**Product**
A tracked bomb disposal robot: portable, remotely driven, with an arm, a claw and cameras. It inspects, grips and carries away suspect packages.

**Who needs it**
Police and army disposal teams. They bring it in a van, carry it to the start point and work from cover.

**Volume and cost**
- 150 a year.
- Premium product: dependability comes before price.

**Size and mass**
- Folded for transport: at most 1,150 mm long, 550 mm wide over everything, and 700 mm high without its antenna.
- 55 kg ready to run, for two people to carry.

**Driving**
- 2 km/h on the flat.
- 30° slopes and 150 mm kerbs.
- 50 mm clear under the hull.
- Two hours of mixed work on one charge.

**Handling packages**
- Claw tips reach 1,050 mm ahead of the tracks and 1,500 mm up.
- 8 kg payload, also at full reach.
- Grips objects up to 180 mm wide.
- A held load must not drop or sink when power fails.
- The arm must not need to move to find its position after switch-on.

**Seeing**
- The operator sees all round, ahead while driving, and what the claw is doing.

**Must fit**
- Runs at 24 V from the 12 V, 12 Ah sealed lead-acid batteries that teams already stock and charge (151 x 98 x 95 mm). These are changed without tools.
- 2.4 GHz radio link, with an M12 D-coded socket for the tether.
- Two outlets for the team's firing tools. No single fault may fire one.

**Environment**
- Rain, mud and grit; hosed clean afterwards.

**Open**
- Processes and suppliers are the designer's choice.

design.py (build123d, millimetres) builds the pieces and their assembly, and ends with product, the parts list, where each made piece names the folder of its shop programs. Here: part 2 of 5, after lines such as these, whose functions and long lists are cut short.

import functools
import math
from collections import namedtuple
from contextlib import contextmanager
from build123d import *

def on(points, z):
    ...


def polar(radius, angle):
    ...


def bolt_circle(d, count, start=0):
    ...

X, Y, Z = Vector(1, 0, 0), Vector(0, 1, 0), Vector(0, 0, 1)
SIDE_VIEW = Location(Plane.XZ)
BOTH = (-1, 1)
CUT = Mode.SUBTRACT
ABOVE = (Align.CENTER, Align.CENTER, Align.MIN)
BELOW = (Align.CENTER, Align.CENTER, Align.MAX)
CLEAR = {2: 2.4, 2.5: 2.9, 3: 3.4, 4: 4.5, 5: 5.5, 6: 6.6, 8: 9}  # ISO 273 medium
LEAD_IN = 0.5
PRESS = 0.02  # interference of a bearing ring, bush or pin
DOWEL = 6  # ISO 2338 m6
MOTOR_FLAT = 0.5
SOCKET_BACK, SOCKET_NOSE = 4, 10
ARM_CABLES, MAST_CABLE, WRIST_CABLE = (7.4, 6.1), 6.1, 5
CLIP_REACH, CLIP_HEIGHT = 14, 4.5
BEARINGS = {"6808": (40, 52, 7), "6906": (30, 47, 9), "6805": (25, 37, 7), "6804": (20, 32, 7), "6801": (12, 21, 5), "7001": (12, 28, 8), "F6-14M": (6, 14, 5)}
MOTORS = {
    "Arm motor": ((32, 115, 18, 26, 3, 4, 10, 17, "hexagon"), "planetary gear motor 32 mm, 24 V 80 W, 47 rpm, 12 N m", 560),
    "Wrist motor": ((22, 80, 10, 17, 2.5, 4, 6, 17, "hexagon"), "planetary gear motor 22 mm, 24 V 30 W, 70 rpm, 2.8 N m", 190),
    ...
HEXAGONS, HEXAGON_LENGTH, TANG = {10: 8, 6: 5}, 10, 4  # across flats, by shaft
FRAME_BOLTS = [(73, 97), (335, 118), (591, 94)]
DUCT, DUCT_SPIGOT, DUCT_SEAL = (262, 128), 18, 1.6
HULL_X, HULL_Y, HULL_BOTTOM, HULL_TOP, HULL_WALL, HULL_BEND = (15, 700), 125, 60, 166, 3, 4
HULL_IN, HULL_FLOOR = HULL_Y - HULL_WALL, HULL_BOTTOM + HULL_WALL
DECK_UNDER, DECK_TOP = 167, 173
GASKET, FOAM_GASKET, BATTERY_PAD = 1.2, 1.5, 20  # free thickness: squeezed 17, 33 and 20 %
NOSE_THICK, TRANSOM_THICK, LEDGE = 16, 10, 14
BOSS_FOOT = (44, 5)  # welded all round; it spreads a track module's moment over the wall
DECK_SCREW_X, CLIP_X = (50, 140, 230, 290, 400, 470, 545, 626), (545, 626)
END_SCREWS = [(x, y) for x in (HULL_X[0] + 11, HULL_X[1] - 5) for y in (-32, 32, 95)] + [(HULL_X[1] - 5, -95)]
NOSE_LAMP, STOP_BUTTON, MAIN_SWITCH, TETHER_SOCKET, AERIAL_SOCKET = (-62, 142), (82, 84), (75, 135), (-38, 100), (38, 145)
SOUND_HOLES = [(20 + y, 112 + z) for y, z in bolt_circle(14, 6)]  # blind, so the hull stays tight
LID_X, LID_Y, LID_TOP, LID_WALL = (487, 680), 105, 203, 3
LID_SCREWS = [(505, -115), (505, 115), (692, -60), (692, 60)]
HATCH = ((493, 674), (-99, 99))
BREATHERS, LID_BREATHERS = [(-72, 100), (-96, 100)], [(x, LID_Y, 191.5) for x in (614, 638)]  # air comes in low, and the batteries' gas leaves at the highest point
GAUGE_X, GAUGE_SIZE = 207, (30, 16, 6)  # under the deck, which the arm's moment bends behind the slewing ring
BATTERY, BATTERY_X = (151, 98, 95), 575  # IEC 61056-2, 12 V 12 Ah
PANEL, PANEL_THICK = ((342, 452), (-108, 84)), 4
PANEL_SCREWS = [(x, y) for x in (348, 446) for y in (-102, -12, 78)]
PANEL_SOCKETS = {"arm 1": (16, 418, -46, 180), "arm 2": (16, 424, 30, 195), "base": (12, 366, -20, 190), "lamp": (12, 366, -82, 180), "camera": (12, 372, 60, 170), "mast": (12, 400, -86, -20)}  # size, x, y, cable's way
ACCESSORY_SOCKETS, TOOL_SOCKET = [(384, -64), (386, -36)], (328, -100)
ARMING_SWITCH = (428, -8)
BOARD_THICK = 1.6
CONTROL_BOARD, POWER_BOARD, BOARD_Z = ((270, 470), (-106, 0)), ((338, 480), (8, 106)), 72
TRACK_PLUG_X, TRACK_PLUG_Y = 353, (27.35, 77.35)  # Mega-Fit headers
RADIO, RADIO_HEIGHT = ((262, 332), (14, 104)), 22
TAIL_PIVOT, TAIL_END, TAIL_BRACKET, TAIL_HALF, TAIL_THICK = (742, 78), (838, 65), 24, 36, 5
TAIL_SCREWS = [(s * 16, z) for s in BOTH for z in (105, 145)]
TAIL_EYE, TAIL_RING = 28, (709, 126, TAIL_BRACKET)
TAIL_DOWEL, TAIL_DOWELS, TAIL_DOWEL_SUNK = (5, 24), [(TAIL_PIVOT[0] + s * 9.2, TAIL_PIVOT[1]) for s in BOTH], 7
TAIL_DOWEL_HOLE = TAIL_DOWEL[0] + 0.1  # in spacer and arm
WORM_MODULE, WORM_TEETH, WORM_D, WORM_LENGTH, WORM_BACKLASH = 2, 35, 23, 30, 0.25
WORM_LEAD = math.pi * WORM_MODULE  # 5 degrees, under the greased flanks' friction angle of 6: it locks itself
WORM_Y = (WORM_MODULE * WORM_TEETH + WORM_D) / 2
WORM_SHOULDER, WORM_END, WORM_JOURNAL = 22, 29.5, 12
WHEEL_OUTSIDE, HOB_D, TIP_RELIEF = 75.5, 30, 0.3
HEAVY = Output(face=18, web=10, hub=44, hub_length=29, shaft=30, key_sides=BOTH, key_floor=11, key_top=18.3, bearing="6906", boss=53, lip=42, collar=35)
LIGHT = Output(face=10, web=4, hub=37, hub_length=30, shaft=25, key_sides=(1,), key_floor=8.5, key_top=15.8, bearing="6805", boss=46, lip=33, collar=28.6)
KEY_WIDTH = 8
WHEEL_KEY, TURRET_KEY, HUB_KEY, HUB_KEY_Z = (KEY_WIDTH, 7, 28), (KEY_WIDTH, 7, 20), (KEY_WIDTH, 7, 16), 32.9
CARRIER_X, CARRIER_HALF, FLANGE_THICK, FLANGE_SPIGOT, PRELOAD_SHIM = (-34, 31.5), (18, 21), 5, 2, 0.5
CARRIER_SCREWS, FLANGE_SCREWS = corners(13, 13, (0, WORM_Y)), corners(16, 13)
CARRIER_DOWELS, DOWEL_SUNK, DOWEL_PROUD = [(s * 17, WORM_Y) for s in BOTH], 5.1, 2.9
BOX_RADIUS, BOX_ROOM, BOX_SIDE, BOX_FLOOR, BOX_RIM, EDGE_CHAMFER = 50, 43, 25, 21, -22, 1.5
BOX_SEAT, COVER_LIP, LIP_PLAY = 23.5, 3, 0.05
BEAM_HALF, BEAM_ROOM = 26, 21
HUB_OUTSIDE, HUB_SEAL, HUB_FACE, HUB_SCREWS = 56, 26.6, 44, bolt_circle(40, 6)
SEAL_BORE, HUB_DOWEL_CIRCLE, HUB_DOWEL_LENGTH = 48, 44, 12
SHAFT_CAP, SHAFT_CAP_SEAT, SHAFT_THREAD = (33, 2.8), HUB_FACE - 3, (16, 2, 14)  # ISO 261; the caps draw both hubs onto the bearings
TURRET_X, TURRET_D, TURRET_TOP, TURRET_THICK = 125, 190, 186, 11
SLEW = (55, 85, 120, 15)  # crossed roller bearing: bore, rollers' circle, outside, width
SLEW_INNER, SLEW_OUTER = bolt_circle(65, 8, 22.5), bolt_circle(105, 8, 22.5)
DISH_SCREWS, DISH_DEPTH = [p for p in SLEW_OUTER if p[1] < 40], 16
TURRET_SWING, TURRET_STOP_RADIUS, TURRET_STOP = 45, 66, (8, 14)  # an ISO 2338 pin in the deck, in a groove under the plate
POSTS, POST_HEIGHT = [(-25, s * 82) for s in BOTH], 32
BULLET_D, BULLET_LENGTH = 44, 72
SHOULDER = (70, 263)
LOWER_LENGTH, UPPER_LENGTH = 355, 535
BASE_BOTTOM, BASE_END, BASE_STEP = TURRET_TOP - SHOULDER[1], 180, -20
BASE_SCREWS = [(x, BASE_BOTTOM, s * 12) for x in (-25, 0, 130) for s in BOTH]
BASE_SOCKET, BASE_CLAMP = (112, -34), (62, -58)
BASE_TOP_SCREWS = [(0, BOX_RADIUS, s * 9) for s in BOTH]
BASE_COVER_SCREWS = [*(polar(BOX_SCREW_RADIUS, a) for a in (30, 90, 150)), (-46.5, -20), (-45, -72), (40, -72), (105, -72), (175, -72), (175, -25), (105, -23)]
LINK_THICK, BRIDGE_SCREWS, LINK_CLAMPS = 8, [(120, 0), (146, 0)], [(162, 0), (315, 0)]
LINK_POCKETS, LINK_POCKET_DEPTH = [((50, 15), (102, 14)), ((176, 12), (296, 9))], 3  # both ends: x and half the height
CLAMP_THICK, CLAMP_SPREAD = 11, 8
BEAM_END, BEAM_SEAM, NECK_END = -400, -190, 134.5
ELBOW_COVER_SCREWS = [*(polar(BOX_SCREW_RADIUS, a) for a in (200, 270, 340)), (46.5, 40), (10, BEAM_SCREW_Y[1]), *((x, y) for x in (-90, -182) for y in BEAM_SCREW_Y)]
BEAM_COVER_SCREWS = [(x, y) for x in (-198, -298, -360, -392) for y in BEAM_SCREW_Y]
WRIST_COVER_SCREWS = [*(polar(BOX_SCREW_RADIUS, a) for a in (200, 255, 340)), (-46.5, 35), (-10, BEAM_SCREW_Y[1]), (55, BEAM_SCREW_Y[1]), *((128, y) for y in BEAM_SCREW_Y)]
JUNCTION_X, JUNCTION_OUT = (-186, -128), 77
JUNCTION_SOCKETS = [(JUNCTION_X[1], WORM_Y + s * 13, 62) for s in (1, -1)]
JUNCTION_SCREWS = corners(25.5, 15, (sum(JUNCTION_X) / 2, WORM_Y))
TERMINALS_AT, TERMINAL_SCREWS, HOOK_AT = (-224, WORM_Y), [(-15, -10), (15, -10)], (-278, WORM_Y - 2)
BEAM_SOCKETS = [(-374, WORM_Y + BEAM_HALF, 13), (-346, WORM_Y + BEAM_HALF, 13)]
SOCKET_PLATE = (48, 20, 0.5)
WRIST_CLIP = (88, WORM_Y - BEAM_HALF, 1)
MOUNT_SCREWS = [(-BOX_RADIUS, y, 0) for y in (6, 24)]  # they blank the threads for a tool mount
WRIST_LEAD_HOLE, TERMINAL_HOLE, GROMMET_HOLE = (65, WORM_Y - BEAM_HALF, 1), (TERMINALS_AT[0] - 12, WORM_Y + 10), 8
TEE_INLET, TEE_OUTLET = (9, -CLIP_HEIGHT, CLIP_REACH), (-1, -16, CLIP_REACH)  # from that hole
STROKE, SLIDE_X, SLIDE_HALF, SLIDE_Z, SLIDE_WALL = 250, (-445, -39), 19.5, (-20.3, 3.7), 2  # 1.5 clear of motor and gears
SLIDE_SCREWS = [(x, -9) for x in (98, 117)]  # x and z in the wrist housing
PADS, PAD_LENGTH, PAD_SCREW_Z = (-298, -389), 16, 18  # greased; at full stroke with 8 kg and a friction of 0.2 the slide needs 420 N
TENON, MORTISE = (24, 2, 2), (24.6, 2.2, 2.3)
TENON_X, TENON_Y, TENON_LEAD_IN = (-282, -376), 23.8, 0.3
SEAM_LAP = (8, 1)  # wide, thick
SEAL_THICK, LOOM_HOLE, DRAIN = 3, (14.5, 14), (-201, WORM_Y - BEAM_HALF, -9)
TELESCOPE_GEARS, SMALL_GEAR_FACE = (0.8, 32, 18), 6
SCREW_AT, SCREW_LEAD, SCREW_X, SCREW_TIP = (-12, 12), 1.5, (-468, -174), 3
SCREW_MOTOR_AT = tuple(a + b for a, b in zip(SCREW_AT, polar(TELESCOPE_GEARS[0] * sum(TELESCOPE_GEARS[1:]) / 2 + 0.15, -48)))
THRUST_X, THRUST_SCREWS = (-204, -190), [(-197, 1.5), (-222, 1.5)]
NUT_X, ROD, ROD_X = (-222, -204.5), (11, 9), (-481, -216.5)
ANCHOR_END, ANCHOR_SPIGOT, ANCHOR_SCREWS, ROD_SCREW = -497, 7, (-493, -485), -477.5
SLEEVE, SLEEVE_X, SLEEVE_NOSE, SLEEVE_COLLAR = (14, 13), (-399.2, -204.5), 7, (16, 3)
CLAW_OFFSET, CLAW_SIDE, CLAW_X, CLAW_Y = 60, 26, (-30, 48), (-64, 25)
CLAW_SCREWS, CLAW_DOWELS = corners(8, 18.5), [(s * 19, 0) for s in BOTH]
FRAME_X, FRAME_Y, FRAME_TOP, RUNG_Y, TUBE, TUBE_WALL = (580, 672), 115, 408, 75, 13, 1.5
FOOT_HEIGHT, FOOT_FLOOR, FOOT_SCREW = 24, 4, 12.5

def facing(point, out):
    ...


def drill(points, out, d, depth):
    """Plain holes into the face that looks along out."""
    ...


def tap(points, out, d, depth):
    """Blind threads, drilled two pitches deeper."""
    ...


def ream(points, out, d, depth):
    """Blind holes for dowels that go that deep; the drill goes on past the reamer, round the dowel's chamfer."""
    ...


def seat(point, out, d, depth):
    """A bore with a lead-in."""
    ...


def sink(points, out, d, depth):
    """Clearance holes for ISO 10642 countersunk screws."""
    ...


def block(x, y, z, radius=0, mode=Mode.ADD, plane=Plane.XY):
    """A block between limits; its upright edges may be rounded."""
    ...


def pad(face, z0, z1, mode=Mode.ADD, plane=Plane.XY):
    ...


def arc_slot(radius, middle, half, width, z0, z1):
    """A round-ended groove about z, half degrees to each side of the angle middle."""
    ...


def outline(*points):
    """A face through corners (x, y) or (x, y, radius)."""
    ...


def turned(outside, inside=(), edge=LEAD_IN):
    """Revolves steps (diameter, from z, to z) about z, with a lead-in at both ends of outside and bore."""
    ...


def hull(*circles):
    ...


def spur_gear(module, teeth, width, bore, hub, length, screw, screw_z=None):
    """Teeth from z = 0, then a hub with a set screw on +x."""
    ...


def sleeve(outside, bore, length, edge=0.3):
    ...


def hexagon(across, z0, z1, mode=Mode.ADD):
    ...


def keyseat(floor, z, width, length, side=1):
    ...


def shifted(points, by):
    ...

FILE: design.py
def make_nut(d, across, height):
    with BuildPart() as nut:
        hexagon(across, 0, height)
        drill([(0, 0, height)], Z, d, height)
    return nut.part


# ---------------------------------------------------------------- hull


def inset(area, by):
    """The four corners of an area, moved inward."""
    (x0, x1), (y0, y1) = area
    return [(x, y) for x in (x0 + by, x1 - by) for y in (y0 + by, y1 - by)]


def board_holes(area):
    (x0, x1), (y0, y1) = area
    return inset(area, 5) + [((x0 + x1) / 2, y) for y in (y0 + 5, y1 - 5)]


def radio_holes():
    return inset(RADIO, 6)


def panel_window():
    return [(a + 12, b - 12) for a, b in PANEL]


def ledge_holes():
    return [*DECK_SCREW_X, *(x + s * FOOT_SCREW for x in FRAME_X for s in BOTH)]


def deck_holes():
    return [(x, s * FRAME_Y) for x in ledge_holes() for s in BOTH] + END_SCREWS


def hull_section(half, bottom, radius):
    return outline((-half, HULL_TOP), (-half, bottom, radius), (half, bottom, radius), (half, HULL_TOP))


def make_hull_tub():
    with BuildPart() as tub:
        pad(hull_section(HULL_Y, HULL_BOTTOM, HULL_BEND + HULL_WALL), *HULL_X, plane=Plane.YZ)
        pad(hull_section(HULL_IN, HULL_FLOOR, HULL_BEND), *HULL_X, CUT, Plane.YZ)
        drill([(x, HULL_Y, z) for x, z in FRAME_BOLTS], Y, CLEAR[8], 2 * HULL_Y)
        drill([(DUCT[0], HULL_Y, DUCT[1])], Y, DUCT_SPIGOT, 2 * HULL_Y)
        drill(on(board_holes(CONTROL_BOARD) + board_holes(POWER_BOARD), HULL_FLOOR), Z, CLEAR[3], HULL_WALL)
        drill(on(radio_holes(), HULL_FLOOR), Z, CLEAR[4], HULL_WALL)
    return tub.part


def make_hull_nose():
    front, back = HULL_X[0], HULL_X[0] + NOSE_THICK
    with BuildPart() as nose:
        pad(hull_section(HULL_IN, HULL_FLOOR, HULL_BEND), front, back, plane=Plane.YZ)
        block((-108, -36), (122, HULL_TOP + 20), (front, front + 7), 10, CUT, Plane.YZ)
        block((-28, 112), (HULL_FLOOR + 8, HULL_TOP - 16), (front + 5, back), 9, CUT, Plane.YZ)
        drill([(back, *NOSE_LAMP)], X, 16, NOSE_THICK)
        drill([(front, *p) for p in SOUND_HOLES], -X, 3.5, 3.5)
        tap(on(END_SCREWS[:3], HULL_TOP), Z, 4, 10.5)
    return nose.part


def make_hull_transom():
    back = HULL_X[1]
    with BuildPart() as transom:
        pad(hull_section(HULL_IN, HULL_FLOOR, HULL_BEND), back - TRANSOM_THICK, back, plane=Plane.YZ)
        drill([(back, *STOP_BUTTON), (back, *MAIN_SWITCH)], X, 16, TRANSOM_THICK)
        drill([(back, *p) for p in (TETHER_SOCKET, AERIAL_SOCKET, *BREATHERS)], X, 12, TRANSOM_THICK)
        drill([(back, *p) for p in TAIL_SCREWS], X, 5, TRANSOM_THICK)
        tap(on(END_SCREWS[3:], HULL_TOP), Z, 4, 10.5)
    return transom.part


def make_deck_ledge():
    with BuildPart() as ledge:
        block((HULL_X[0] + NOSE_THICK, HULL_X[1] - TRANSOM_THICK), (-LEDGE / 2, LEDGE / 2), (-10, 0))
        drill([(x, 0, 0) for x in ledge_holes()], Z, 4, 10)
    return ledge.part


def make_deck_gasket():
    with BuildPart() as gasket:
        block(HULL_X, (-HULL_Y, HULL_Y), (DECK_UNDER - GASKET, DECK_UNDER), 3)
        block((HULL_X[0] + 17, HULL_X[1] - 13), (LEDGE - HULL_IN, HULL_IN - LEDGE), (DECK_UNDER - GASKET, DECK_UNDER), 3, CUT)
        drill(on(deck_holes(), DECK_UNDER), Z, CLEAR[4], GASKET)
    return gasket.part


def make_deck():
    z, thick = (DECK_UNDER, DECK_TOP), DECK_TOP - DECK_UNDER
    with BuildPart() as deck:
        block(HULL_X, (-HULL_Y, HULL_Y), z, 3)
        block(*HATCH, z, 2, CUT)
        block(*panel_window(), z, 3, CUT)
        drill([(TURRET_X, 0, DECK_TOP)], Z, 87, thick)
        drill(on(deck_holes(), DECK_TOP), Z, CLEAR[4], thick)
        sink([(x, s * FRAME_Y, DECK_TOP) for x in DECK_SCREW_X for s in BOTH if x not in CLIP_X or s > 0] + on(END_SCREWS, DECK_TOP), Z, 4, thick)
        drill(on(shifted(DISH_SCREWS, (TURRET_X, 0)) + LID_SCREWS + [TOOL_SOCKET], DECK_TOP), Z, 5, thick)
        drill(on(PANEL_SCREWS, DECK_TOP), Z, 4, thick)
        drill([(TURRET_X, TURRET_STOP_RADIUS, DECK_TOP)], Z, TURRET_STOP[0] - PRESS, thick)
    return deck.part


def make_connector_panel():
    with BuildPart() as panel:
        block(*PANEL, (0, PANEL_THICK), 6)
        drill(on(PANEL_SCREWS, PANEL_THICK), Z, CLEAR[4], PANEL_THICK)
        for size, x, y, _ in PANEL_SOCKETS.values():
            drill([(x, y, PANEL_THICK)], Z, size, PANEL_THICK)
        drill(on([*ACCESSORY_SOCKETS, ARMING_SWITCH], PANEL_THICK), Z, 12, PANEL_THICK)
    return panel.part


def make_panel_gasket():
    with BuildPart() as gasket:
        block(*PANEL, (0, GASKET), 6)
        block(*panel_window(), (0, GASKET), 3, CUT)
        drill(on(PANEL_SCREWS, GASKET), Z, CLEAR[4], GASKET)
    return gasket.part


def make_tool_socket():
    with BuildPart() as cup:
        turned([(20, 0, 24)], [(CLEAR[5], 0, 4), (15, 4, 24)])
    return cup.part


def lid_rim():
    """The lid's outline with its four ears."""
    with BuildSketch(mode=Mode.PRIVATE) as rim:
        with Locations((sum(LID_X) / 2, 0)):
            RectangleRounded(LID_X[1] - LID_X[0], 2 * LID_Y, 6)
        for x, y in LID_SCREWS:
            add(hull((x, y, 8), (x - 20, y, 8) if x > LID_X[1] else (x, 0.8 * y, 8)))
        fillet([v for v in rim.vertices() if any(11 < math.hypot(v.X - x, v.Y - y) < 15 for x, y in LID_SCREWS)], 3.2)
    return rim.sketch


def make_battery_lid():
    bottom = DECK_TOP + 1
    with BuildPart() as lid:
        block(LID_X, (-LID_Y, LID_Y), (bottom, LID_TOP), 6)
        chamfer(lid.faces().sort_by(Axis.Z)[-1].edges(), EDGE_CHAMFER)
        pad(lid_rim(), bottom, bottom + 8)
        for x in ((LID_X[0] + LID_WALL, BATTERY_X - 8), (BATTERY_X + 8, LID_X[1] - LID_WALL)):  # a rib presses on the batteries
            block(x, (LID_WALL - LID_Y, LID_Y - LID_WALL), (bottom, LID_TOP - LID_WALL), 9, CUT)
        drill(on(LID_SCREWS, bottom + 8), Z, CLEAR[5], 8)
        drill(LID_BREATHERS, Y, 12, LID_WALL)
    return lid.part


def make_lid_gasket():
    with BuildPart() as gasket:
        pad(lid_rim(), 0, FOAM_GASKET)
        block(*HATCH, (0, FOAM_GASKET), 6, CUT)
        drill(on(LID_SCREWS, FOAM_GASKET), Z, CLEAR[5], FOAM_GASKET)
    return gasket.part


def make_thumb_screw():
    with BuildPart() as screw:
        turned([(5, -14, 0), (10, 0, 15), (18, 15, 23)])
        drill(on(bolt_circle(18.6, 16), 23), Z, 1.8, 8)
    return screw.part


def make_battery():
    length, width, height = BATTERY
    with BuildPart() as battery:
        block((-length / 2, length / 2), (-width / 2, width / 2), (0, height), 3)
        for s in BOTH:
            block((length / 2 - 34, length / 2 - 33), (s * 28 - 3.15, s * 28 + 3.15), (height, height + 5))
            block((length / 2 - 34, length / 2 - 25), (s * 28 - 3.15, s * 28 + 3.15), (height + 4.2, height + 5))  # DIN 46244 tab 6.3
    return battery.part


def make_battery_cradle():
    length, width, _ = BATTERY
    with BuildPart() as cradle:
        block((-length / 2 - 15, length / 2 + 15), (-width - 9, width + 9), (0, 15), 5)
        block((-length / 2, length / 2), (-width, width), (0, 15), 3, CUT)
    return cradle.part


def make_battery_pad():
    with BuildPart() as part:
        block((-20, 20), (-17, 17), (-BATTERY_PAD, 0), 3)
    return part.part


def make_battery_strap():  # stuck to both ends of a battery, with a loop for the fingers
    end, top = BATTERY[0] / 2, BATTERY[2]
    line = lambda t: [(-end - t, 25), (-end - t, top + 1 + t / 2), (-42, top + 28 + 1.2 * t, 12), (-8, top + 13 + t), (end + t, top + 0.5 + t), (end + t, 25)]
    with BuildPart() as strap:
        pad(outline(*line(0), *line(1)[::-1]), -10, 10, plane=Plane.XZ)
    return strap.part


def bare_board(area):
    with BuildPart() as board:
        block(*area, (0, BOARD_THICK), 3)
        drill(on(board_holes(area), BOARD_THICK), Z, 3.2, BOARD_THICK)
    return board.part


def make_control_board():
    return bare_board(CONTROL_BOARD)


def make_power_board():
    with BuildPart() as board:
        add(bare_board(POWER_BOARD))
        drill([(TRACK_PLUG_X - 6, y + s * 8.05, BOARD_THICK) for y in TRACK_PLUG_Y for s in BOTH], Z, 3, BOARD_THICK)
    return board.part


def make_board_standoff():
    with BuildPart() as standoff:
        hexagon(5.5, 0, BOARD_Z - HULL_FLOOR)
        drill([(0, 0, 0)], -Z, 3, BOARD_Z - HULL_FLOOR)
    return standoff.part


def make_hull_boss():  # blind, so the track modules' bolts let no water in
    with BuildPart() as boss:
        turned([(16, -22, -BOSS_FOOT[1]), (BOSS_FOOT[0], -BOSS_FOOT[1], 0)])
        tap([(0, 0, 0)], Z, 8, 15.5)
    return boss.part


def make_tie_mount():
    with BuildPart() as mount:
        block((-9.5, 9.5), (-9.5, 9.5), (0, 2), 1)
        block((-4, 4), (-4, 4), (2, 5))
        block((-2, 2), (-4, 4), (2, 3.6), mode=CUT)
    return mount.part


def make_radio():
    with BuildPart() as radio:
        block(*RADIO, (0, RADIO_HEIGHT), 3)
        drill(on(radio_holes(), 0), -Z, 4, 8)
    return radio.part


def panel_unit(*steps):
    """A lamp, switch or socket that screws into a wall at z = 0."""
    with BuildPart() as unit:
        turned(steps, edge=1)
    return unit.part


def make_nose_lamp():
    return panel_unit((16, -12, 0), (26, 0, 4), (20, 4, 6))


def make_stop_button():
    return panel_unit((14, -26, -10), (16, -10, 0), (22, 0, 3), (14, 3, 7), (28, 7, 14))


def make_main_switch():
    return panel_unit((14, -26, -10), (16, -10, 0), (22, 0, 5), (12, 5, 16))


def make_arming_switch():
    with BuildPart() as switch:
        add(panel_unit((10, -18, -PANEL_THICK), (12, -PANEL_THICK, 0), (16, 0, 4)))
        block((-3, 3), (-0.8, 0.8), (1, 4), mode=CUT)
    return switch.part


def make_aerial_socket():
    return panel_unit((12, -10, 0), (17, 0, 4))


def make_breather():
    with BuildPart() as vent:
        turned([(12, -6, 0), (14.5, 0, 7)])
        hexagon(15, 0, 3)
        drill([(0, 0, -6)], -Z, 8, 12)
        for way in (X, Y):
            drill([8 * way + 4.5 * Z], way, 2.5, 16)
    return vent.part


def make_moment_gauge():
    with BuildPart() as gauge:
        Box(*GAUGE_SIZE, align=BELOW)
        fillet(gauge.edges().filter_by(Axis.Z), 3)
    return gauge.part


def make_tail_bracket():
    back, (x, z) = HULL_X[1], TAIL_PIVOT
    face, top, eye = back + 18, HULL_TOP - 6, TAIL_EYE / 2
    with BuildPart() as bracket:
        pad(outline((back, z - eye), (x + eye, z - eye, eye - 0.1), (x + eye, z + eye, eye - 0.1), (face, z + eye, 6.5), (face, top, 3), (back, top)), -TAIL_BRACKET, TAIL_BRACKET)
        for s in BOTH:
            tap([(x, z, s * TAIL_BRACKET)], s * Z, 8, 16)
            ream(on(TAIL_DOWELS, s * TAIL_BRACKET), s * Z, TAIL_DOWEL[0] - PRESS, TAIL_DOWEL_SUNK)
        tap([TAIL_RING], Z, 5, 10)
        holes = [(face, h, y) for y, h in TAIL_SCREWS]
        drill(holes, X, CLEAR[5], 18)
        drill(holes, X, 9.5, 7)
    return bracket.part


def make_tail_ring():
    with BuildPart() as ring:
        turned([(5, -8, 0), (10, 0, 6)])
        with Locations((0, 0, 17)):
            Torus(13, 1.5, rotation=(0, 90, 0))
    return ring.part


def make_tail_spacer():
    length = TAIL_HALF - TAIL_BRACKET
    with BuildPart() as spacer:
        add(sleeve(TAIL_EYE, 8.5, length))
        drill([(x - TAIL_PIVOT[0], 0, length) for x, _ in TAIL_DOWELS], Z, TAIL_DOWEL_HOLE, length)
    return spacer.part


def make_tail_arm():
    with BuildPart() as arm:
        pad(hull((*TAIL_PIVOT, TAIL_EYE / 2), (*TAIL_END, 9)), -TAIL_THICK / 2, TAIL_THICK / 2)
        drill(on([TAIL_PIVOT], TAIL_THICK / 2), Z, CLEAR[8], TAIL_THICK)
        drill(on([TAIL_END], TAIL_THICK / 2), Z, CLEAR[6], TAIL_THICK)
        drill(on(TAIL_DOWELS, TAIL_THICK / 2), Z, TAIL_DOWEL_HOLE, TAIL_THICK)
    return arm.part


def make_tail_axle():
    with BuildPart() as axle:
        turned([(18, -TAIL_HALF, TAIL_HALF)])
        for s in BOTH:
            tap([(0, 0, s * TAIL_HALF)], s * Z, 6, 12)
    return axle.part


def make_tail_wheel():
    return sleeve(34, 8.2, 9.6, 1)


# ---------------------------------------------------------------- worm gear set


def worm_shaft(journal, across, broached=True):
    """About z; a crest lies on +x at z = 0. The motor's hexagon enters its end."""
    tip, root = WORM_D / 2 + WORM_MODULE, WORM_D / 2 - 1.25 * WORM_MODULE
    half = lambda r: WORM_LEAD / 4 + (r - WORM_D / 2) * math.tan(math.radians(20))
    section = outline((root, -half(root)), (tip + 0.5, -half(tip + 0.5)), (tip + 0.5, half(tip + 0.5)), (root, half(root))).moved(SIDE_VIEW)
    groove = Solid.sweep(section, Edge.make_helix(WORM_LEAD, WORM_LEAD, WORM_D / 2), is_frenet=True)
    end = WORM_LENGTH / 2
    with BuildPart() as worm:
        turned([(journal, -WORM_END, -WORM_SHOULDER), (16, -WORM_SHOULDER, -end), (2 * tip, -end, end), (16, end, WORM_SHOULDER), (journal, WORM_SHOULDER, WORM_END)])  # journals ground to k5, for ISO 15 bearings 7001
        for k in range(-4, 3):
            with Locations((0, 0, (k + 0.5) * WORM_LEAD)):
                add(groove, mode=CUT)
        drill([(0, 0, WORM_END)], Z, across + 0.1, HEXAGON_LENGTH + 3)
        if broached:
            hexagon(across, WORM_END - HEXAGON_LENGTH, WORM_END, CUT)
    return worm.part


def make_worm():
    return worm_shaft(WORM_JOURNAL, HEXAGONS[10])


def make_light_worm():
    return worm_shaft(WORM_JOURNAL, HEXAGONS[6])


def keyways(size, z0, z1):
    for s in size.key_sides:
        block(sorted((0, s * size.key_top)), (-KEY_WIDTH / 2, KEY_WIDTH / 2), (z0, z1), mode=CUT)


def wheel_gap():
    """One tooth gap, on +y: an involute in the middle, wound round the hob's axis."""
    pitch = WORM_MODULE * WORM_TEETH / 2
    base, root, top = pitch * math.cos(math.radians(20)), pitch - 1.25 * WORM_MODULE, pitch + 1.25 * WORM_MODULE
    involute = lambda r: math.tan(math.acos(base / r)) - math.acos(base / r)
    half = lambda r: math.degrees((WORM_LEAD / 2 + WORM_BACKLASH) / (2 * pitch) - involute(pitch) + involute(max(r, base)))
    at = lambda r, s: polar(r, 90 + s * (half(r) + math.degrees(TIP_RELIEF / r) * (r == top)))
    edges = [Edge.make_three_point_arc(at(root, s), at(pitch, s), at(top, s)) for s in BOTH] + [Edge.make_line(at(r, -1), at(r, 1)) for r in (root, top)]
    hob, sweep_angle = Axis((0, pitch + HOB_D / 2, 0), X), 130
    lead = WORM_LEAD * HOB_D / WORM_D  # the hob is larger than the worm, and swivelled to its lead angle
    advance = lead * sweep_angle / 360
    helix = Edge.make_helix(lead, advance, HOB_D / 2).moved(Location(Plane(hob.position, -Y, X)))
    return Solid.sweep(Face(Wire(edges)), helix, is_frenet=True).rotate(hob, -sweep_angle / 2).moved(Pos(-advance / 2, 0))


def worm_wheel(size):
    """Throated aluminium bronze on a hardened worm, in grease; a tooth lies on +x."""
    end, root = size.hub_length / 2, WORM_MODULE * (WORM_TEETH - 2.5)
    with BuildPart() as wheel:
        turned([(WHEEL_OUTSIDE, -size.face / 2, size.face / 2)], [(root - 8, -size.face / 2, size.face / 2)], 0)
        Torus(WORM_Y, WORM_D / 2 - WORM_MODULE, mode=CUT)
        with PolarLocations(0, WORM_TEETH, 180 / WORM_TEETH - 90):
            add(wheel_gap(), mode=CUT)
        Cylinder(root / 2 - 2, size.web)
        turned([(size.collar, -end, 0.5 - end), (size.hub, 0.5 - end, end - 0.5), (size.collar, end - 0.5, end)], edge=0)
        drill([(0, 0, end)], Z, size.shaft + 0.02, 2 * end)
        keyways(size, -end, end)
    return wheel.part


def make_worm_wheel():  # at 189 N m, by ISO/TR 14521: 740 MPa on the flanks, where this bronze bears 1180 at so low a speed
    return worm_wheel(HEAVY)


def make_light_worm_wheel():
    return worm_wheel(LIGHT)


def make_worm_carrier():
    (x0, x1), (half, side) = CARRIER_X, CARRIER_HALF
    low, high = WORM_Y - half, WORM_Y + half
    with BuildPart() as carrier:
        pad(outline((x0, low, 4), (x1, low), (x1, high), (x0, high, 4)), -side, side)
        seat((x1, WORM_Y, 0), X, 28, x1 + WORM_SHOULDER + 8)  # seat for ISO 15 bearings 7001
        drill([(x1, WORM_Y, 0)], X, 22, x1 - x0)
        block((-26, 26), (-12, 12), (-31, -low), 3.2, CUT, Plane.XZ)
        block((-22.5, 22.5), (-12, 12), (-40, -low), 3.2, CUT, Plane.XZ)
        tap([(x1, WORM_Y + y, z) for z, y in FLANGE_SCREWS], X, 4, 8.5)
        for s in BOTH:
            tap(on(CARRIER_SCREWS[1::2], s * side), s * Z, 4, 8)
            drill(on(CARRIER_SCREWS[::2], s * side), s * Z, 4, side - 12)
            ream(on(CARRIER_DOWELS, s * side), s * Z, DOWEL - PRESS, DOWEL_SUNK)
    return carrier.part


def motor_flange(motor, recess):
    """The motor's face is z = 0."""
    pilot, circle, screw, count = MOTORS[motor][0][2:6]
    (half, side), top = CARRIER_HALF, FLANGE_THICK + FLANGE_SPIGOT
    with BuildPart() as flange:
        block((-side, side), (-half, half), (0, FLANGE_THICK), 2)
        turned([(27.98, FLANGE_THICK, top)], edge=0)  # centres the motor in the bearings' bore
        drill([(0, 0, top)], Z, pilot, top)
        if recess:
            drill([(0, 0, top)], Z, 23.5, FLANGE_SPIGOT + recess)
        else:
            with Locations((0, 0, FLANGE_THICK)):
                for length, width, turn in ((23.5, 23.5, 45), (30, 12.6, 0), (30, 12.6, 90)):
                    Box(length, width, FLANGE_SPIGOT, (0, 0, turn), ABOVE, CUT)
        sink(on(bolt_circle(circle, count), FLANGE_THICK - recess), Z, screw, FLANGE_THICK)
        sink(on(FLANGE_SCREWS, 0), -Z, 4, FLANGE_THICK)
    return flange.part


def make_preload_shim():  # cut from shim stock in steps of 0.02, and picked so that the flange's spigot preloads the bearings by one step
    half, side = CARRIER_HALF
    with BuildPart() as shim:
        block((-side, side), (-half, half), (0, PRELOAD_SHIM), 2)
        drill([(0, 0, PRELOAD_SHIM)], Z, 29, PRELOAD_SHIM)
        drill(on(FLANGE_SCREWS, PRELOAD_SHIM), Z, CLEAR[4], PRELOAD_SHIM)
    return shim.part


def make_large_motor_flange():
    return motor_flange("Arm motor", 0)


def make_small_motor_flange():
    return motor_flange("Wrist motor", 1)


def make_joint_shaft():  # at 189 N m its keys bear 100 MPa in the wheel and 88 in the hubs
    end, (d, pitch, length) = SHAFT_CAP_SEAT - 0.1, SHAFT_THREAD
    with BuildPart() as shaft:
        turned([(HEAVY.shaft, -end, end)], [(d - pitch, -end, end)])
        for s in BOTH:
            drill([(0, 0, s * end)], s * Z, d, length + 2 * pitch)
        for side in HEAVY.key_sides:
            keyseat(HEAVY.key_floor, 0, KEY_WIDTH, WHEEL_KEY[2] + KEY_WIDTH, side)
            for s in BOTH:
                keyseat(HEAVY.key_floor, s * end, KEY_WIDTH, 2 * HUB_KEY[2] + KEY_WIDTH, side)  # open to the end, where the cap shuts the key in
    return shaft.part


def make_shaft_cap():
    (d, _, length), (flange, thick) = SHAFT_THREAD, SHAFT_CAP
    with BuildPart() as cap:
        turned([(d, -length, -3), (13.2, -3, 0), (flange, 0, thick)], [(HEXAGONS[10] + 0.1, -length, thick)])  # undercut DIN 76
        hexagon(HEXAGONS[10], -length, thick, CUT)
    return cap.part


def hub_steps(size, face):
    """A collar on the bearing's inner ring, a step in the O-ring, and the flange."""
    return [(size.collar, BOX_SEAT, BOX_SIDE + 0.3), (SEAL_BORE, BOX_SIDE + 0.3, HUB_SEAL), (HUB_OUTSIDE, HUB_SEAL, face)]


def make_link_hub():
    """Its keyways lie across the link."""
    with BuildPart() as hub:
        turned(hub_steps(HEAVY, HUB_FACE), [(HEAVY.shaft + 0.02, BOX_SEAT, HUB_FACE)], 0.4)
        keyways(HEAVY, 0, HUB_FACE)
        drill([(0, 0, HUB_FACE)], Z, SHAFT_CAP[0] + 0.3, HUB_FACE - SHAFT_CAP_SEAT)
        tap([(y, x, HUB_FACE) for x, y in HUB_SCREWS], Z, 5, 12)
        ream(on(bolt_circle(HUB_DOWEL_CIRCLE, 2, 60), HUB_FACE), Z, DOWEL - PRESS / 2, HUB_DOWEL_LENGTH / 2)
    return hub.part


def bearing_boss(size, side, floor):
    _, outside, width = BEARINGS[size.bearing]
    turned([(size.boss, *sorted((side * (BOX_SEAT - width), floor)))], edge=0)
    seat((0, 0, side * (BOX_SEAT - width)), -side * Z, outside - PRESS, width)  # seat for ISO 15 bearing 6906 or 6805


def chamfered(shape, z0, z1):
    with BuildPart(mode=Mode.PRIVATE) as part:
        pad(shape, z0, z1)
        chamfer(part.faces().sort_by(Axis.Z)[-1].edges(), EDGE_CHAMFER)
    return part.part


def gear_housing(shape, room, carrier, size):
    """Open to the right, with a bearing seat in its floor and holes for the worm carrier above (1) or below (-1)."""
    add(chamfered(shape, BOX_RIM, BOX_SIDE))
    pad(room, BOX_RIM, BOX_FLOOR, CUT)
    bearing_boss(size, 1, BOX_FLOOR)
    drill([(0, 0, BOX_SIDE)], Z, size.lip, 3)
    sink([(x, carrier * y, BOX_SIDE) for x, y in CARRIER_SCREWS], Z, 4, BOX_SIDE - BOX_FLOOR)
    ream([(x, carrier * y, BOX_FLOOR) for x, y in CARRIER_DOWELS], -Z, DOWEL + 0.02, DOWEL_PROUD)

def gear_cover(shape, holes, carrier, size):
    """A lip centres it in the gear room, and a dowelled pad takes half the worm's thrust. A heavy shaft passes through."""
    face, room = -CARRIER_HALF[1], BOX_ROOM - LIP_PLAY
    with BuildSketch() as lip:
        for radius, mode in ((room, Mode.ADD), (room - COVER_LIP, CUT)):
            add(hull((0, 0, radius), (0, carrier * 20, radius)), mode=mode)
        with Locations((0, carrier * (10 + room))):
            Rectangle(3 * room, 2 * room, mode=CUT)
    with BuildPart() as cover:
        pad(shape, -BOX_SIDE, BOX_RIM)
        pad(lip.sketch, BOX_RIM, BOX_RIM + COVER_LIP)
        pad(hull((0, 0, size.boss / 2 + 1), *((-s * carrier * 17, carrier * (WORM_Y + 13), 5) for s in BOTH)), BOX_RIM, face)
        bearing_boss(size, -1, BOX_RIM)
        drill([(0, 0, -BOX_SEAT)], Z, size.lip, 2 if size is HEAVY else 0.5)
        ream([(x, carrier * y, face) for x, y in CARRIER_DOWELS], Z, DOWEL + 0.02, DOWEL_PROUD)
        if size is HEAVY:
            sink([(x, carrier * y, -BOX_SIDE) for x, y in CARRIER_SCREWS], -Z, 4, BOX_SIDE + face)
        sink(on(holes, -BOX_SIDE), -Z, 2, BOX_SIDE + BOX_RIM)
    return cover.part


# ---------------------------------------------------------------- turret and shoulder


def make_turret_plate():
    """Its top is z = 0."""
    ring, play = DECK_UNDER - TURRET_TOP, 0.5
    with BuildPart() as plate:
        turned([(SLEW[0] - 0.04, ring - 4, ring), (76, ring, -TURRET_THICK - 1.5), (90, -TURRET_THICK - 1.5, -TURRET_THICK), (TURRET_D, -TURRET_THICK, 0)], edge=1)
        tap(on(SLEW_INNER, ring), -Z, 5, 12)
        arc_slot(TURRET_STOP_RADIUS, 90, TURRET_SWING - math.degrees(play / TURRET_STOP_RADIUS), TURRET_STOP[0] + 2 * play, -TURRET_THICK, ring + TURRET_STOP[1] + play)
        sink([(SHOULDER[0] + x - TURRET_X, z, -TURRET_THICK) for x, _, z in BASE_SCREWS] + on(POSTS, -TURRET_THICK), -Z, 6, TURRET_THICK)
    return plate.part


def make_turret_shaft():  # z = 0 lies against the slewing ring
    wheel, hub = -DISH_DEPTH - CARRIER_HALF[1], LIGHT.hub_length / 2
    with BuildPart() as shaft:
        turned([(LIGHT.shaft, wheel - hub + 0.3, wheel + hub), (32, wheel + hub, -5), (76, -5, 0), (SLEW[0] - 0.04, 0, 3)])
        drill(on(SLEW_INNER, 0), Z, CLEAR[5], 5)
        keyseat(LIGHT.key_floor, wheel, KEY_WIDTH, TURRET_KEY[2])
        tap([(0, 0, wheel - hub + 0.3)], -Z, 8, 16)
    return shaft.part


def make_turret_dish():  # its rim centres it on the slewing ring, and so sets the worm's centre distance
    rim = 3
    with BuildPart() as dish:
        pad(hull((0, 0, SLEW[2] / 2 + rim), (20, 60, 8), (-20, 60, 8)), -DISH_DEPTH, rim)
        drill([(0, 0, rim)], Z, SLEW[2] + 0.02, rim)
        block((-22, 22), (50, 70), (0, rim), mode=CUT)
        drill([(0, 0, 0)], Z, 88, DISH_DEPTH - 4)
        drill([(0, 0, 0)], Z, 34, DISH_DEPTH)
        drill(on(DISH_SCREWS, 0), Z, CLEAR[5], DISH_DEPTH)
        drill(on(DISH_SCREWS, -DISH_DEPTH), -Z, 10, 1.5)
        drill(on(CARRIER_SCREWS[1::2], 0), Z, 10, DISH_DEPTH - 4)
        sink(on(CARRIER_SCREWS, 4 - DISH_DEPTH), Z, 4, 4)
        ream(on(CARRIER_DOWELS, -DISH_DEPTH), -Z, DOWEL + 0.02, DOWEL_PROUD)
    return dish.part


def slewing_ring(outside, bore, holes):
    with BuildPart() as ring:
        turned([(outside, 0, SLEW[3])], [(bore, 0, SLEW[3])])
        drill(on(holes, 0), -Z, CLEAR[5], SLEW[3])
    return ring.part


def make_slewing_outer_ring():
    return slewing_ring(SLEW[2], SLEW[1] + 0.1, SLEW_OUTER)


def make_slewing_inner_ring():
    return slewing_ring(SLEW[1] - 0.1, SLEW[0], SLEW_INNER)


def base_outline(radius, bottom, end, step_y, corner):
    with BuildSketch(mode=Mode.PRIVATE) as shape:
        Circle(radius)
        add(outline((-radius, 0), (-radius, bottom, corner), (end, bottom, corner), (end, step_y, corner), (radius, step_y, 12), (radius, 0)))
    return shape.sketch


def make_shoulder_housing():
    with BuildPart() as housing:
        gear_housing(base_outline(BOX_RADIUS, BASE_BOTTOM, BASE_END, BASE_STEP, 3), base_outline(BOX_ROOM, BASE_BOTTOM + 10, BASE_END - 7, BASE_STEP - 6, 9), -1, HEAVY)
        tap(on(BASE_COVER_SCREWS, BOX_RIM), -Z, 2, 6)
        drill(BASE_SCREWS, -Y, 6, 10)
        drill(BASE_TOP_SCREWS, Y, 5, BOX_RADIUS - BOX_ROOM + 0.5)
        drill(on([BASE_SOCKET], BOX_SIDE), Z, 12, 4)
        drill(on([BASE_CLAMP], BOX_SIDE), Z, 4, 4)
    return housing.part


def make_shoulder_cover():
    return gear_cover(base_outline(BOX_RADIUS, BASE_BOTTOM, BASE_END, BASE_STEP, 3), BASE_COVER_SCREWS, -1, HEAVY)


def make_lamp_post():
    return sleeve(18, CLEAR[6], POST_HEIGHT)


def bullet(tail):
    """A lamp or camera that looks along -x, its foot on z = 0."""
    r = BULLET_D / 2
    with BuildPart() as unit:
        section = outline((-29, 0), (-29, r - 6), (-32, r - 4), (-32, r, 1.5), (10, r, 45), (BULLET_LENGTH - 32, tail, 3), (BULLET_LENGTH - 32, 0))
        revolve(section.moved(Pos(0, 0, r + 1)), Axis((0, 0, r + 1), X))
        Cylinder(9, 6, align=ABOVE)
        drill([(0, 0, 0)], -Z, 6, 9)
        with Locations(facing((BULLET_LENGTH - 32, 0, r + 1), X)):
            Cylinder(6, SOCKET_NOSE, align=ABOVE)
    return unit.part


def make_drive_lamp():
    return bullet(10)


def make_drive_camera():
    return bullet(18)


# ---------------------------------------------------------------- lower link


def make_link_plate():
    """Its inner face looks along -z."""
    radius, top = HUB_OUTSIDE / 2, LINK_THICK / 2
    with BuildPart() as plate:
        with BuildSketch():
            add(hull((0, 0, radius), (LOWER_LENGTH, 0, 19)))
            with Locations((LOWER_LENGTH, 0)):
                Circle(radius)
            fillet(vertices().filter_by_position(Axis.X, LOWER_LENGTH - radius, LOWER_LENGTH - 10), 30)
        extrude(amount=top, both=True)
        drill(on(HUB_SCREWS + shifted(HUB_SCREWS, (LOWER_LENGTH, 0)), top), Z, CLEAR[5], LINK_THICK)
        drill(on(BRIDGE_SCREWS, top), Z, CLEAR[6], LINK_THICK)
        drill(on(LINK_CLAMPS, top), Z, 4, LINK_THICK)
        dowels = bolt_circle(HUB_DOWEL_CIRCLE, 2, -30)
        ream(on(dowels + shifted(dowels, (LOWER_LENGTH, 0)), -top), -Z, DOWEL + 0.02, HUB_DOWEL_LENGTH / 2 + 0.2)
        for (x0, y0), (x1, y1) in LINK_POCKETS:
            pad(outline((x0, -y0, 6.5), (x1, -y1, 6.5), (x1, y1, 6.5), (x0, y0, 6.5)), -top, LINK_POCKET_DEPTH - top, CUT)
    return plate.part


def make_link_bridge():
    middle = (BRIDGE_SCREWS[0][0] + BRIDGE_SCREWS[1][0]) / 2
    with BuildPart() as bridge:
        block((middle - 22, middle + 22), (-6, 6), (-HUB_FACE, HUB_FACE))
        drill([(middle, 6, s * 14) for s in BOTH], Y, 22, 12)
        for s in BOTH:
            tap(on(BRIDGE_SCREWS, s * HUB_FACE), s * Z, 6, 14)
    return bridge.part


def make_cable_clamp():
    """One of two halves; they meet at z = 0."""
    with BuildPart() as clamp:
        block((-7, 7), (-CLAMP_SPREAD - 8, CLAMP_SPREAD + 8), (0, CLAMP_THICK), 3)
        for s, d in zip((1, -1), ARM_CABLES):
            drill([(7, s * CLAMP_SPREAD, 0)], X, d, 14)
        drill([(0, 0, 0)], -Z, CLEAR[4], CLAMP_THICK)
    return clamp.part


# ---------------------------------------------------------------- upper link and telescope


def beam_outline(radius, half, end, corner):
    """A round gear room, and a straight part toward end."""
    s, top, low = math.copysign(1, end), WORM_Y + half, WORM_Y - half
    back = [(-s * radius, top, corner)] if corner else [(-s * (radius - 20), top, 6), (-s * radius, top - 20, 6)]
    with BuildSketch(mode=Mode.PRIVATE) as shape:
        Circle(radius)
        add(outline((-s * radius, 0), (s * radius, 0), (s * radius, low, 9), (end, low), (end, top), *back))
    return shape.sketch


def tenons(size, y, mode=Mode.ADD):
    """Round-ended tenons or mortises on the beam's rim, y to each side of its middle."""
    length, width, height = size
    with BuildSketch(mode=Mode.PRIVATE) as plan:
        with Locations(*[(x, WORM_Y + s * y) for x in TENON_X for s in BOTH]):
            SlotOverall(length, width)
    pad(plan.sketch, BOX_RIM, BOX_RIM + height, mode)


def make_upper_beam():
    floor = BOX_SIDE - BOX_FLOOR
    with BuildPart() as beam:
        gear_housing(beam_outline(BOX_RADIUS, BEAM_HALF, BEAM_END, 0), beam_outline(BOX_ROOM, BEAM_ROOM, BEAM_END, 22), 1, HEAVY)
        tap(on(ELBOW_COVER_SCREWS + BEAM_COVER_SCREWS, BOX_RIM), -Z, 2, 6)
        tenons(MORTISE, TENON_Y + (MORTISE[1] - TENON[1]) / 2 - LIP_PLAY, CUT)  # their inner flanks bear
        block((JUNCTION_X[0] + 9, JUNCTION_X[1] - 9), (WORM_Y - 14, WORM_Y + 19), (BOX_FLOOR, BOX_SIDE), 9, CUT)  # cable way
        sink(on(JUNCTION_SCREWS, BOX_FLOOR), -Z, 3, floor)
        sink([(x, WORM_Y + y, BOX_SIDE) for x, y in THRUST_SCREWS], Z, 4, floor)
        drill(on(shifted(TERMINAL_SCREWS, TERMINALS_AT), BOX_SIDE), Z, 3, floor)
        drill(on([TERMINAL_HOLE], BOX_SIDE), Z, GROMMET_HOLE, floor)
        drill(on([HOOK_AT], BOX_SIDE), Z, CLEAR[4], floor)
        drill(BEAM_SOCKETS, Y, 12, BEAM_HALF - BEAM_ROOM)
        drill([DRAIN], -Y, 3.4, BEAM_HALF - BEAM_ROOM)
        for s in BOTH:
            sink([(x, WORM_Y + s * BEAM_HALF, PAD_SCREW_Z) for x in PADS], s * Y, 3, BEAM_HALF - BEAM_ROOM)
    return beam.part


def make_elbow_cover():
    width, thick = SEAM_LAP
    with BuildPart() as cover:
        add(gear_cover(beam_outline(BOX_RADIUS, BEAM_HALF, BEAM_SEAM + 0.2, 0), ELBOW_COVER_SCREWS, 1, HEAVY))
        block((BEAM_SEAM - width / 2, BEAM_SEAM + width / 2), (WORM_Y - BEAM_ROOM + 0.2, WORM_Y + BEAM_ROOM - 0.2), (BOX_RIM, BOX_RIM + thick))  # shuts the seam behind the beam cover
    return cover.part


def make_beam_cover():
    with BuildPart() as cover:
        block((BEAM_END, BEAM_SEAM - 0.2), (WORM_Y - BEAM_HALF, WORM_Y + BEAM_HALF), (-BOX_SIDE, BOX_RIM))
        tenons(TENON, TENON_Y)
        chamfer(cover.edges().group_by(Axis.Z)[-1], TENON_LEAD_IN)
        sink(on(BEAM_COVER_SCREWS, -BOX_SIDE), -Z, 2, BOX_SIDE + BOX_RIM)
    return cover.part


def make_junction_block():
    x0, x1 = JUNCTION_X
    with BuildPart() as junction:
        pad(outline((x0, -BOX_SIDE), (x0, -JUNCTION_OUT, 10), (x1, -JUNCTION_OUT, 2), (x1, -BOX_SIDE)), WORM_Y - BEAM_HALF, WORM_Y + BEAM_HALF, plane=Plane((0, 0, 0), X, Y))
        block((x0 + 7, x1 - 7), (WORM_Y - 23, WORM_Y + 23), (BOX_SIDE, JUNCTION_OUT - 4), 5.5, CUT)
        drill(JUNCTION_SOCKETS, X, 16, 12)
        tap(on(JUNCTION_SCREWS, BOX_SIDE), -Z, 3, 8)
    return junction.part


def make_terminal_strip():
    with BuildPart() as strip:
        block((-33, 33), (-16, 18), (0, 3), 3)
        for x in (-8, 22):
            block((x - 5, x + 5), (-5, 15), (3, 12), 2)
        add(make_terminal_levers(), mode=CUT)
        drill(on(TERMINAL_SCREWS, 3), Z, CLEAR[3], 3)
    return strip.part


def make_terminal_levers():
    with BuildPart() as levers:
        for x in (-23, 7):
            block((x - 6, x + 6), (-5, 17), (1, 13), 2)
        chamfer(levers.edges().group_by(Axis.Z)[-1], 1.5)
        block((-23, 7), (-3, 1), (1, 3))
    return levers.part


def make_cable_hook():
    with BuildPart() as hook:
        revolve(outline((0, 0), (11, 0), (11, 3), (6, 36), (5, 37), (0, 37)).moved(SIDE_VIEW), Axis.Z)
        tap([(0, 0, 0)], -Z, 4, 10)
    return hook.part


def make_socket_plate():
    length, width, thick = SOCKET_PLATE
    with BuildPart() as plate:
        block((-length / 2, length / 2), (-width / 2, width / 2), (0, thick), 2)
        drill([(s * math.dist(*BEAM_SOCKETS) / 2, 0, thick) for s in BOTH], Z, 12.5, thick)
    return plate.part


def make_dust_cap():
    with BuildPart() as cap:
        turned([(15, 3.5, 13)])
        drill([(0, 0, 3.5)], -Z, 12, SOCKET_NOSE - 3.5)
    return cap.part


def make_slide():
    with BuildPart() as slide:
        block(SLIDE_X, (-SLIDE_HALF, SLIDE_HALF), SLIDE_Z)
        block(SLIDE_X, (SLIDE_WALL - SLIDE_HALF, SLIDE_HALF - SLIDE_WALL), (SLIDE_Z[0] + SLIDE_WALL, SLIDE_Z[1]), mode=CUT)
        for s in BOTH:
            drill([(x - UPPER_LENGTH, s * SLIDE_HALF, z) for x, z in SLIDE_SCREWS], s * Y, CLEAR[5], SLIDE_WALL)
    return slide.part


def make_slide_pad():  # y = 0 lies on the beam's wall
    with BuildPart() as part:
        block((-PAD_LENGTH / 2, PAD_LENGTH / 2), (SLIDE_HALF + 0.05 - BEAM_ROOM, 0), (BOX_RIM, BOX_FLOOR))
        block((-PAD_LENGTH / 2, PAD_LENGTH / 2), (-4.2, 0), (SLIDE_Z[1] + 0.1, BOX_FLOOR))
        block((-PAD_LENGTH / 2, PAD_LENGTH / 2), (-6, 0), (BOX_RIM, SLIDE_Z[0] - 0.05))
        drill([(0, 0, PAD_SCREW_Z)], Y, 3, 4.2)
        drill([(PAD_LENGTH / 2, -SCREW_AT[0] - BEAM_ROOM, SCREW_AT[1])], X, SLEEVE[0] + 0.8, PAD_LENGTH)
    return part.part


def slide_seal(half, bottom, squeeze=0):
    """A rubber wall across the beam's room, slit for the slide; its x and y are the beam's y and z."""
    web, edge, wall = SLIDE_Z[0] + squeeze, SLIDE_Z[1] - squeeze, SLIDE_WALL - 2 * squeeze
    inner, outer = SLIDE_HALF - squeeze - wall, max(half, SLIDE_HALF) if bottom > BOX_RIM else SLIDE_HALF - squeeze
    block((-half, half), (bottom, BOX_FLOOR), (0, SEAL_THICK))
    pad(outline((-outer, edge), (-outer, web), (outer, web), (outer, edge), (inner, edge), (inner, web + wall), (-inner, web + wall), (-inner, edge)), 0, SEAL_THICK, CUT)


def make_slide_wiper():  # shuts the beam's mouth, and wipes slide and sleeve all round
    with BuildPart() as wiper:
        slide_seal(BEAM_ROOM, BOX_RIM, 0.1)
        drill(on([SCREW_AT], SEAL_THICK), Z, SLEEVE[0] - 0.3, SEAL_THICK)
    return wiper.part


def make_beam_bulkhead():  # shuts the spur gears and the elbow's room off from the slide's
    with BuildPart() as wall:
        slide_seal(BEAM_ROOM, BOX_RIM)
        pad(thrust_section(-BEAM_ROOM), 0, SEAL_THICK, CUT)
        drill(on([SCREW_MOTOR_AT], SEAL_THICK), Z, MOTORS["Telescope motor"][0][0] - 0.6, SEAL_THICK)  # stretched 3 % over the motor
        drill(on([LOOM_HOLE], SEAL_THICK), Z, 7, SEAL_THICK)  # grips the loom, and holds it off the gear
    return wall.part


def make_wrist_bulkhead():
    with BuildPart() as wall:
        slide_seal(SLIDE_HALF + 0.025, SLIDE_Z[0])
        drill(on([SCREW_AT], SEAL_THICK), Z, ROD[0] - 0.3, SEAL_THICK)
    return wall.part


def thrust_section(side):
    return outline((side, 7.7), (-14.3, 3.3), (-8.5, 3.3), (-1.5, 9.6, 6.5), (6, 9.6), (6, BOX_FLOOR), (side, BOX_FLOOR))


def make_thrust_block():
    x0, x1 = THRUST_X
    (y, z), motor = SCREW_AT, SCREW_MOTOR_AT
    pilot, circle, screw, count = MOTORS["Telescope motor"][0][2:6]
    with BuildPart() as part:
        pad(thrust_section(0.2 - BEAM_ROOM), x0, x1, plane=Plane.YZ)
        pad(hull((*motor, 12.5), (-4, 10, 9)), x1 - 4, x1, plane=Plane.YZ)
        block((THRUST_SCREWS[1][0] - 6, x0), (-1.5, 6), (12, BOX_FLOOR))
        drill([(x1, y, z)], X, 8 - PRESS, x1 - x0)
        for x, out in ((x0, -X), (x1, X)):
            drill([(x, y, z)], out, *BEARINGS["F6-14M"][1:])  # seats for thrust bearings F6-14M
        drill([(x1, *motor)], X, pilot, 4)
        sink([(x1, motor[0] + a, motor[1] + b) for a, b in bolt_circle(circle, count)], X, screw, 4)
        tap(on(THRUST_SCREWS[:1], BOX_FLOOR), Z, 4, 8)
        drill(on(THRUST_SCREWS[1:], BOX_FLOOR), Z, 4, 9)
    return part.part


def make_lead_screw():  # z runs along the beam
    with BuildPart() as screw:
        turned([(8, SCREW_X[0], THRUST_X[0]), (6, THRUST_X[0], -177.5), (5, -177.5, -176.75), (6, -176.75, SCREW_X[1])])
        block((3 - MOTOR_FLAT, 4), (-3, 3), (-184, -178), mode=CUT)
        drill([(0, 0, SCREW_X[0])], -Z, 3, 9)
    return screw.part


def make_slide_nut():  # ISO 2904 Tr8 x 1.5
    with BuildPart() as nut:
        turned([(SLEEVE[1] - 0.2, *NUT_X)], [(ROD[0] + 0.1, NUT_X[0], ROD_X[1]), (8, ROD_X[1], NUT_X[1])], 0.3)
    return nut.part


def make_push_rod():
    with BuildPart() as rod:
        turned([(ROD[0], *ROD_X)], [(ROD[1], *ROD_X)], 0)
        drill([(ROD[0] / 2, 0, ROD_SCREW)], X, 3.1, ROD[0])
    return rod.part


def make_screw_tip():  # carries the screw's end in the push rod, and stops the nut 1.5 past the stroke
    return sleeve(ROD[1] - 0.2, 3.1, SCREW_TIP, 0.1)


def make_rod_anchor():
    (y, z), r = SCREW_AT, ROD[0] / 2
    with BuildPart() as anchor:
        pad(outline((y - r, BOX_FLOOR), (y - r, z - r, r - 0.1), (y + r, z - r, r - 0.1), (y + r, BOX_FLOOR)), ANCHOR_END, ROD_X[0], plane=Plane.YZ)
        with Locations(facing((ROD_X[0], y, z), X)):
            Cylinder(ROD[1] / 2 - 0.1, ANCHOR_SPIGOT, align=ABOVE)
        chamfer(anchor.faces().sort_by(Axis.X)[-1].edges(), LEAD_IN)
        tap([(x, y, BOX_FLOOR) for x in ANCHOR_SCREWS], Z, 3, 8)
        drill([(ROD_SCREW, y, z + r)], Z, 3, 2 * r)
    return anchor.part


def make_cover_sleeve():
    with BuildPart() as tube:
        turned([(SLEEVE[0], *SLEEVE_X)], [(SLEEVE[1], *SLEEVE_X)], 0)
    return tube.part


def make_sleeve_nose():  # scrapes the push rod
    with BuildPart() as nose:
        turned([(SLEEVE[0], -1, 0), (SLEEVE[1] - 0.1, 0, SLEEVE_NOSE)], [(ROD[0] + 0.1, -1, SLEEVE_NOSE)], 0.3)
    return nose.part


def make_sleeve_collar():  # stops on the thrust block and on the rear pad
    return sleeve(SLEEVE_COLLAR[0], SLEEVE[0] + 0.1, SLEEVE_COLLAR[1], 0.1)


def make_telescope_gear():
    return spur_gear(TELESCOPE_GEARS[0], TELESCOPE_GEARS[1], SMALL_GEAR_FACE, 6.02, 14, 12, 3)


def make_telescope_pinion():
    return spur_gear(TELESCOPE_GEARS[0], TELESCOPE_GEARS[2], SMALL_GEAR_FACE, 6.02, 12, 12, 3)


def make_circlip(groove, outside, thick):
    with BuildPart() as clip:
        turned([(outside, 0, thick)], [(groove, 0, thick)], 0)
        block((-outside, 0), (-1.5, 1.5), (0, thick), mode=CUT)
    return clip.part


def make_wrist_housing():
    socket_start, half = SLIDE_X[0] + UPPER_LENGTH - 12, SLIDE_HALF + 0.025
    with BuildSketch() as room:
        add(beam_outline(BOX_ROOM, BEAM_ROOM, socket_start, 22))
        fillet(room.vertices().group_by(Axis.X)[-1], 9)
        add(outline((50, WORM_Y - half), (NECK_END, WORM_Y - half), (NECK_END, WORM_Y + half), (50, WORM_Y + half)))
    with BuildPart() as housing:
        gear_housing(beam_outline(BOX_RADIUS, BEAM_HALF, NECK_END, 30), room.sketch, 1, LIGHT)
        tap(on(WRIST_COVER_SCREWS, BOX_RIM), -Z, 2, 6)
        for s in BOTH:
            sink([(x, WORM_Y + s * BEAM_HALF, z) for x, z in SLIDE_SCREWS], s * Y, 5, BEAM_HALF - SLIDE_HALF)
        drill([WRIST_CLIP], -Y, 4, 7.5)
        sink([(UPPER_LENGTH + x, WORM_Y + SCREW_AT[0], BOX_SIDE) for x in (*ANCHOR_SCREWS, ROD_SCREW)], Z, 3, BOX_SIDE - BOX_FLOOR)
        drill(MOUNT_SCREWS, -X, 5, BOX_RADIUS - BOX_ROOM)
        drill([WRIST_LEAD_HOLE], -Y, GROMMET_HOLE, BEAM_HALF - SLIDE_HALF)
    return housing.part


def make_grommet(wall):
    with BuildPart() as grommet:
        turned([(GROMMET_HOLE + 0.2, -wall, 0), (GROMMET_HOLE + 2, 0, 1)], [(GROMMET_HOLE - 1.4, -wall, 1)], 0.3)
    return grommet.part


def make_cable_tee():  # moulded onto both cables' jackets; its spigot seals the wrist motor's hole
    with BuildPart() as tee:
        block((-6, TEE_INLET[0]), (-6, CLIP_REACH + 6), (0, 10), 2, plane=Plane.XZ)
        with Locations(facing(TEE_OUTLET, Y)):
            Cone(3.5, 4.5, 6, align=ABOVE)
        with Locations(facing((0, 0, 0), Y)):
            Cylinder(GROMMET_HOLE / 2 + 0.5, BEAM_HALF - BEAM_ROOM, align=ABOVE)
    return tee.part


def make_wrist_cover():
    with BuildPart() as cover:
        add(gear_cover(beam_outline(BOX_RADIUS, BEAM_HALF, NECK_END, 30), WRIST_COVER_SCREWS, 1, LIGHT))
        block((SLIDE_X[0] + UPPER_LENGTH, NECK_END), (WORM_Y - SLIDE_HALF + 0.1, WORM_Y + SLIDE_HALF - 0.1), (BOX_RIM, SLIDE_Z[0] - 0.05))  # shuts the neck behind the slide
    return cover.part


def make_wrist_shaft():
    hub, face = -LIGHT.hub_length / 2, CLAW_OFFSET - CLAW_SIDE
    groove = hub - 1.3  # DIN 471, 25 x 1.2
    with BuildPart() as shaft:
        turned([(LIGHT.shaft, -23, groove), (23.9, groove, hub), (LIGHT.shaft, hub, BOX_SEAT), *hub_steps(LIGHT, face)])
        keyseat(LIGHT.key_floor, -WHEEL_KEY[2] / 2, KEY_WIDTH, 2 * WHEEL_KEY[2])  # open to the end: the key slides in last
        drill(on(CLAW_SCREWS, face), Z, 5, face - BOX_SIDE)  # inside the O-ring's step
        ream(on(CLAW_DOWELS, face), Z, DOWEL - PRESS, HUB_DOWEL_LENGTH / 2)
    return shaft.part


# ---------------------------------------------------------------- claw


def claw_section(x0, x1):
    block(CLAW_Y, (-CLAW_SIDE, CLAW_SIDE), (x0, x1), plane=Plane.YZ)
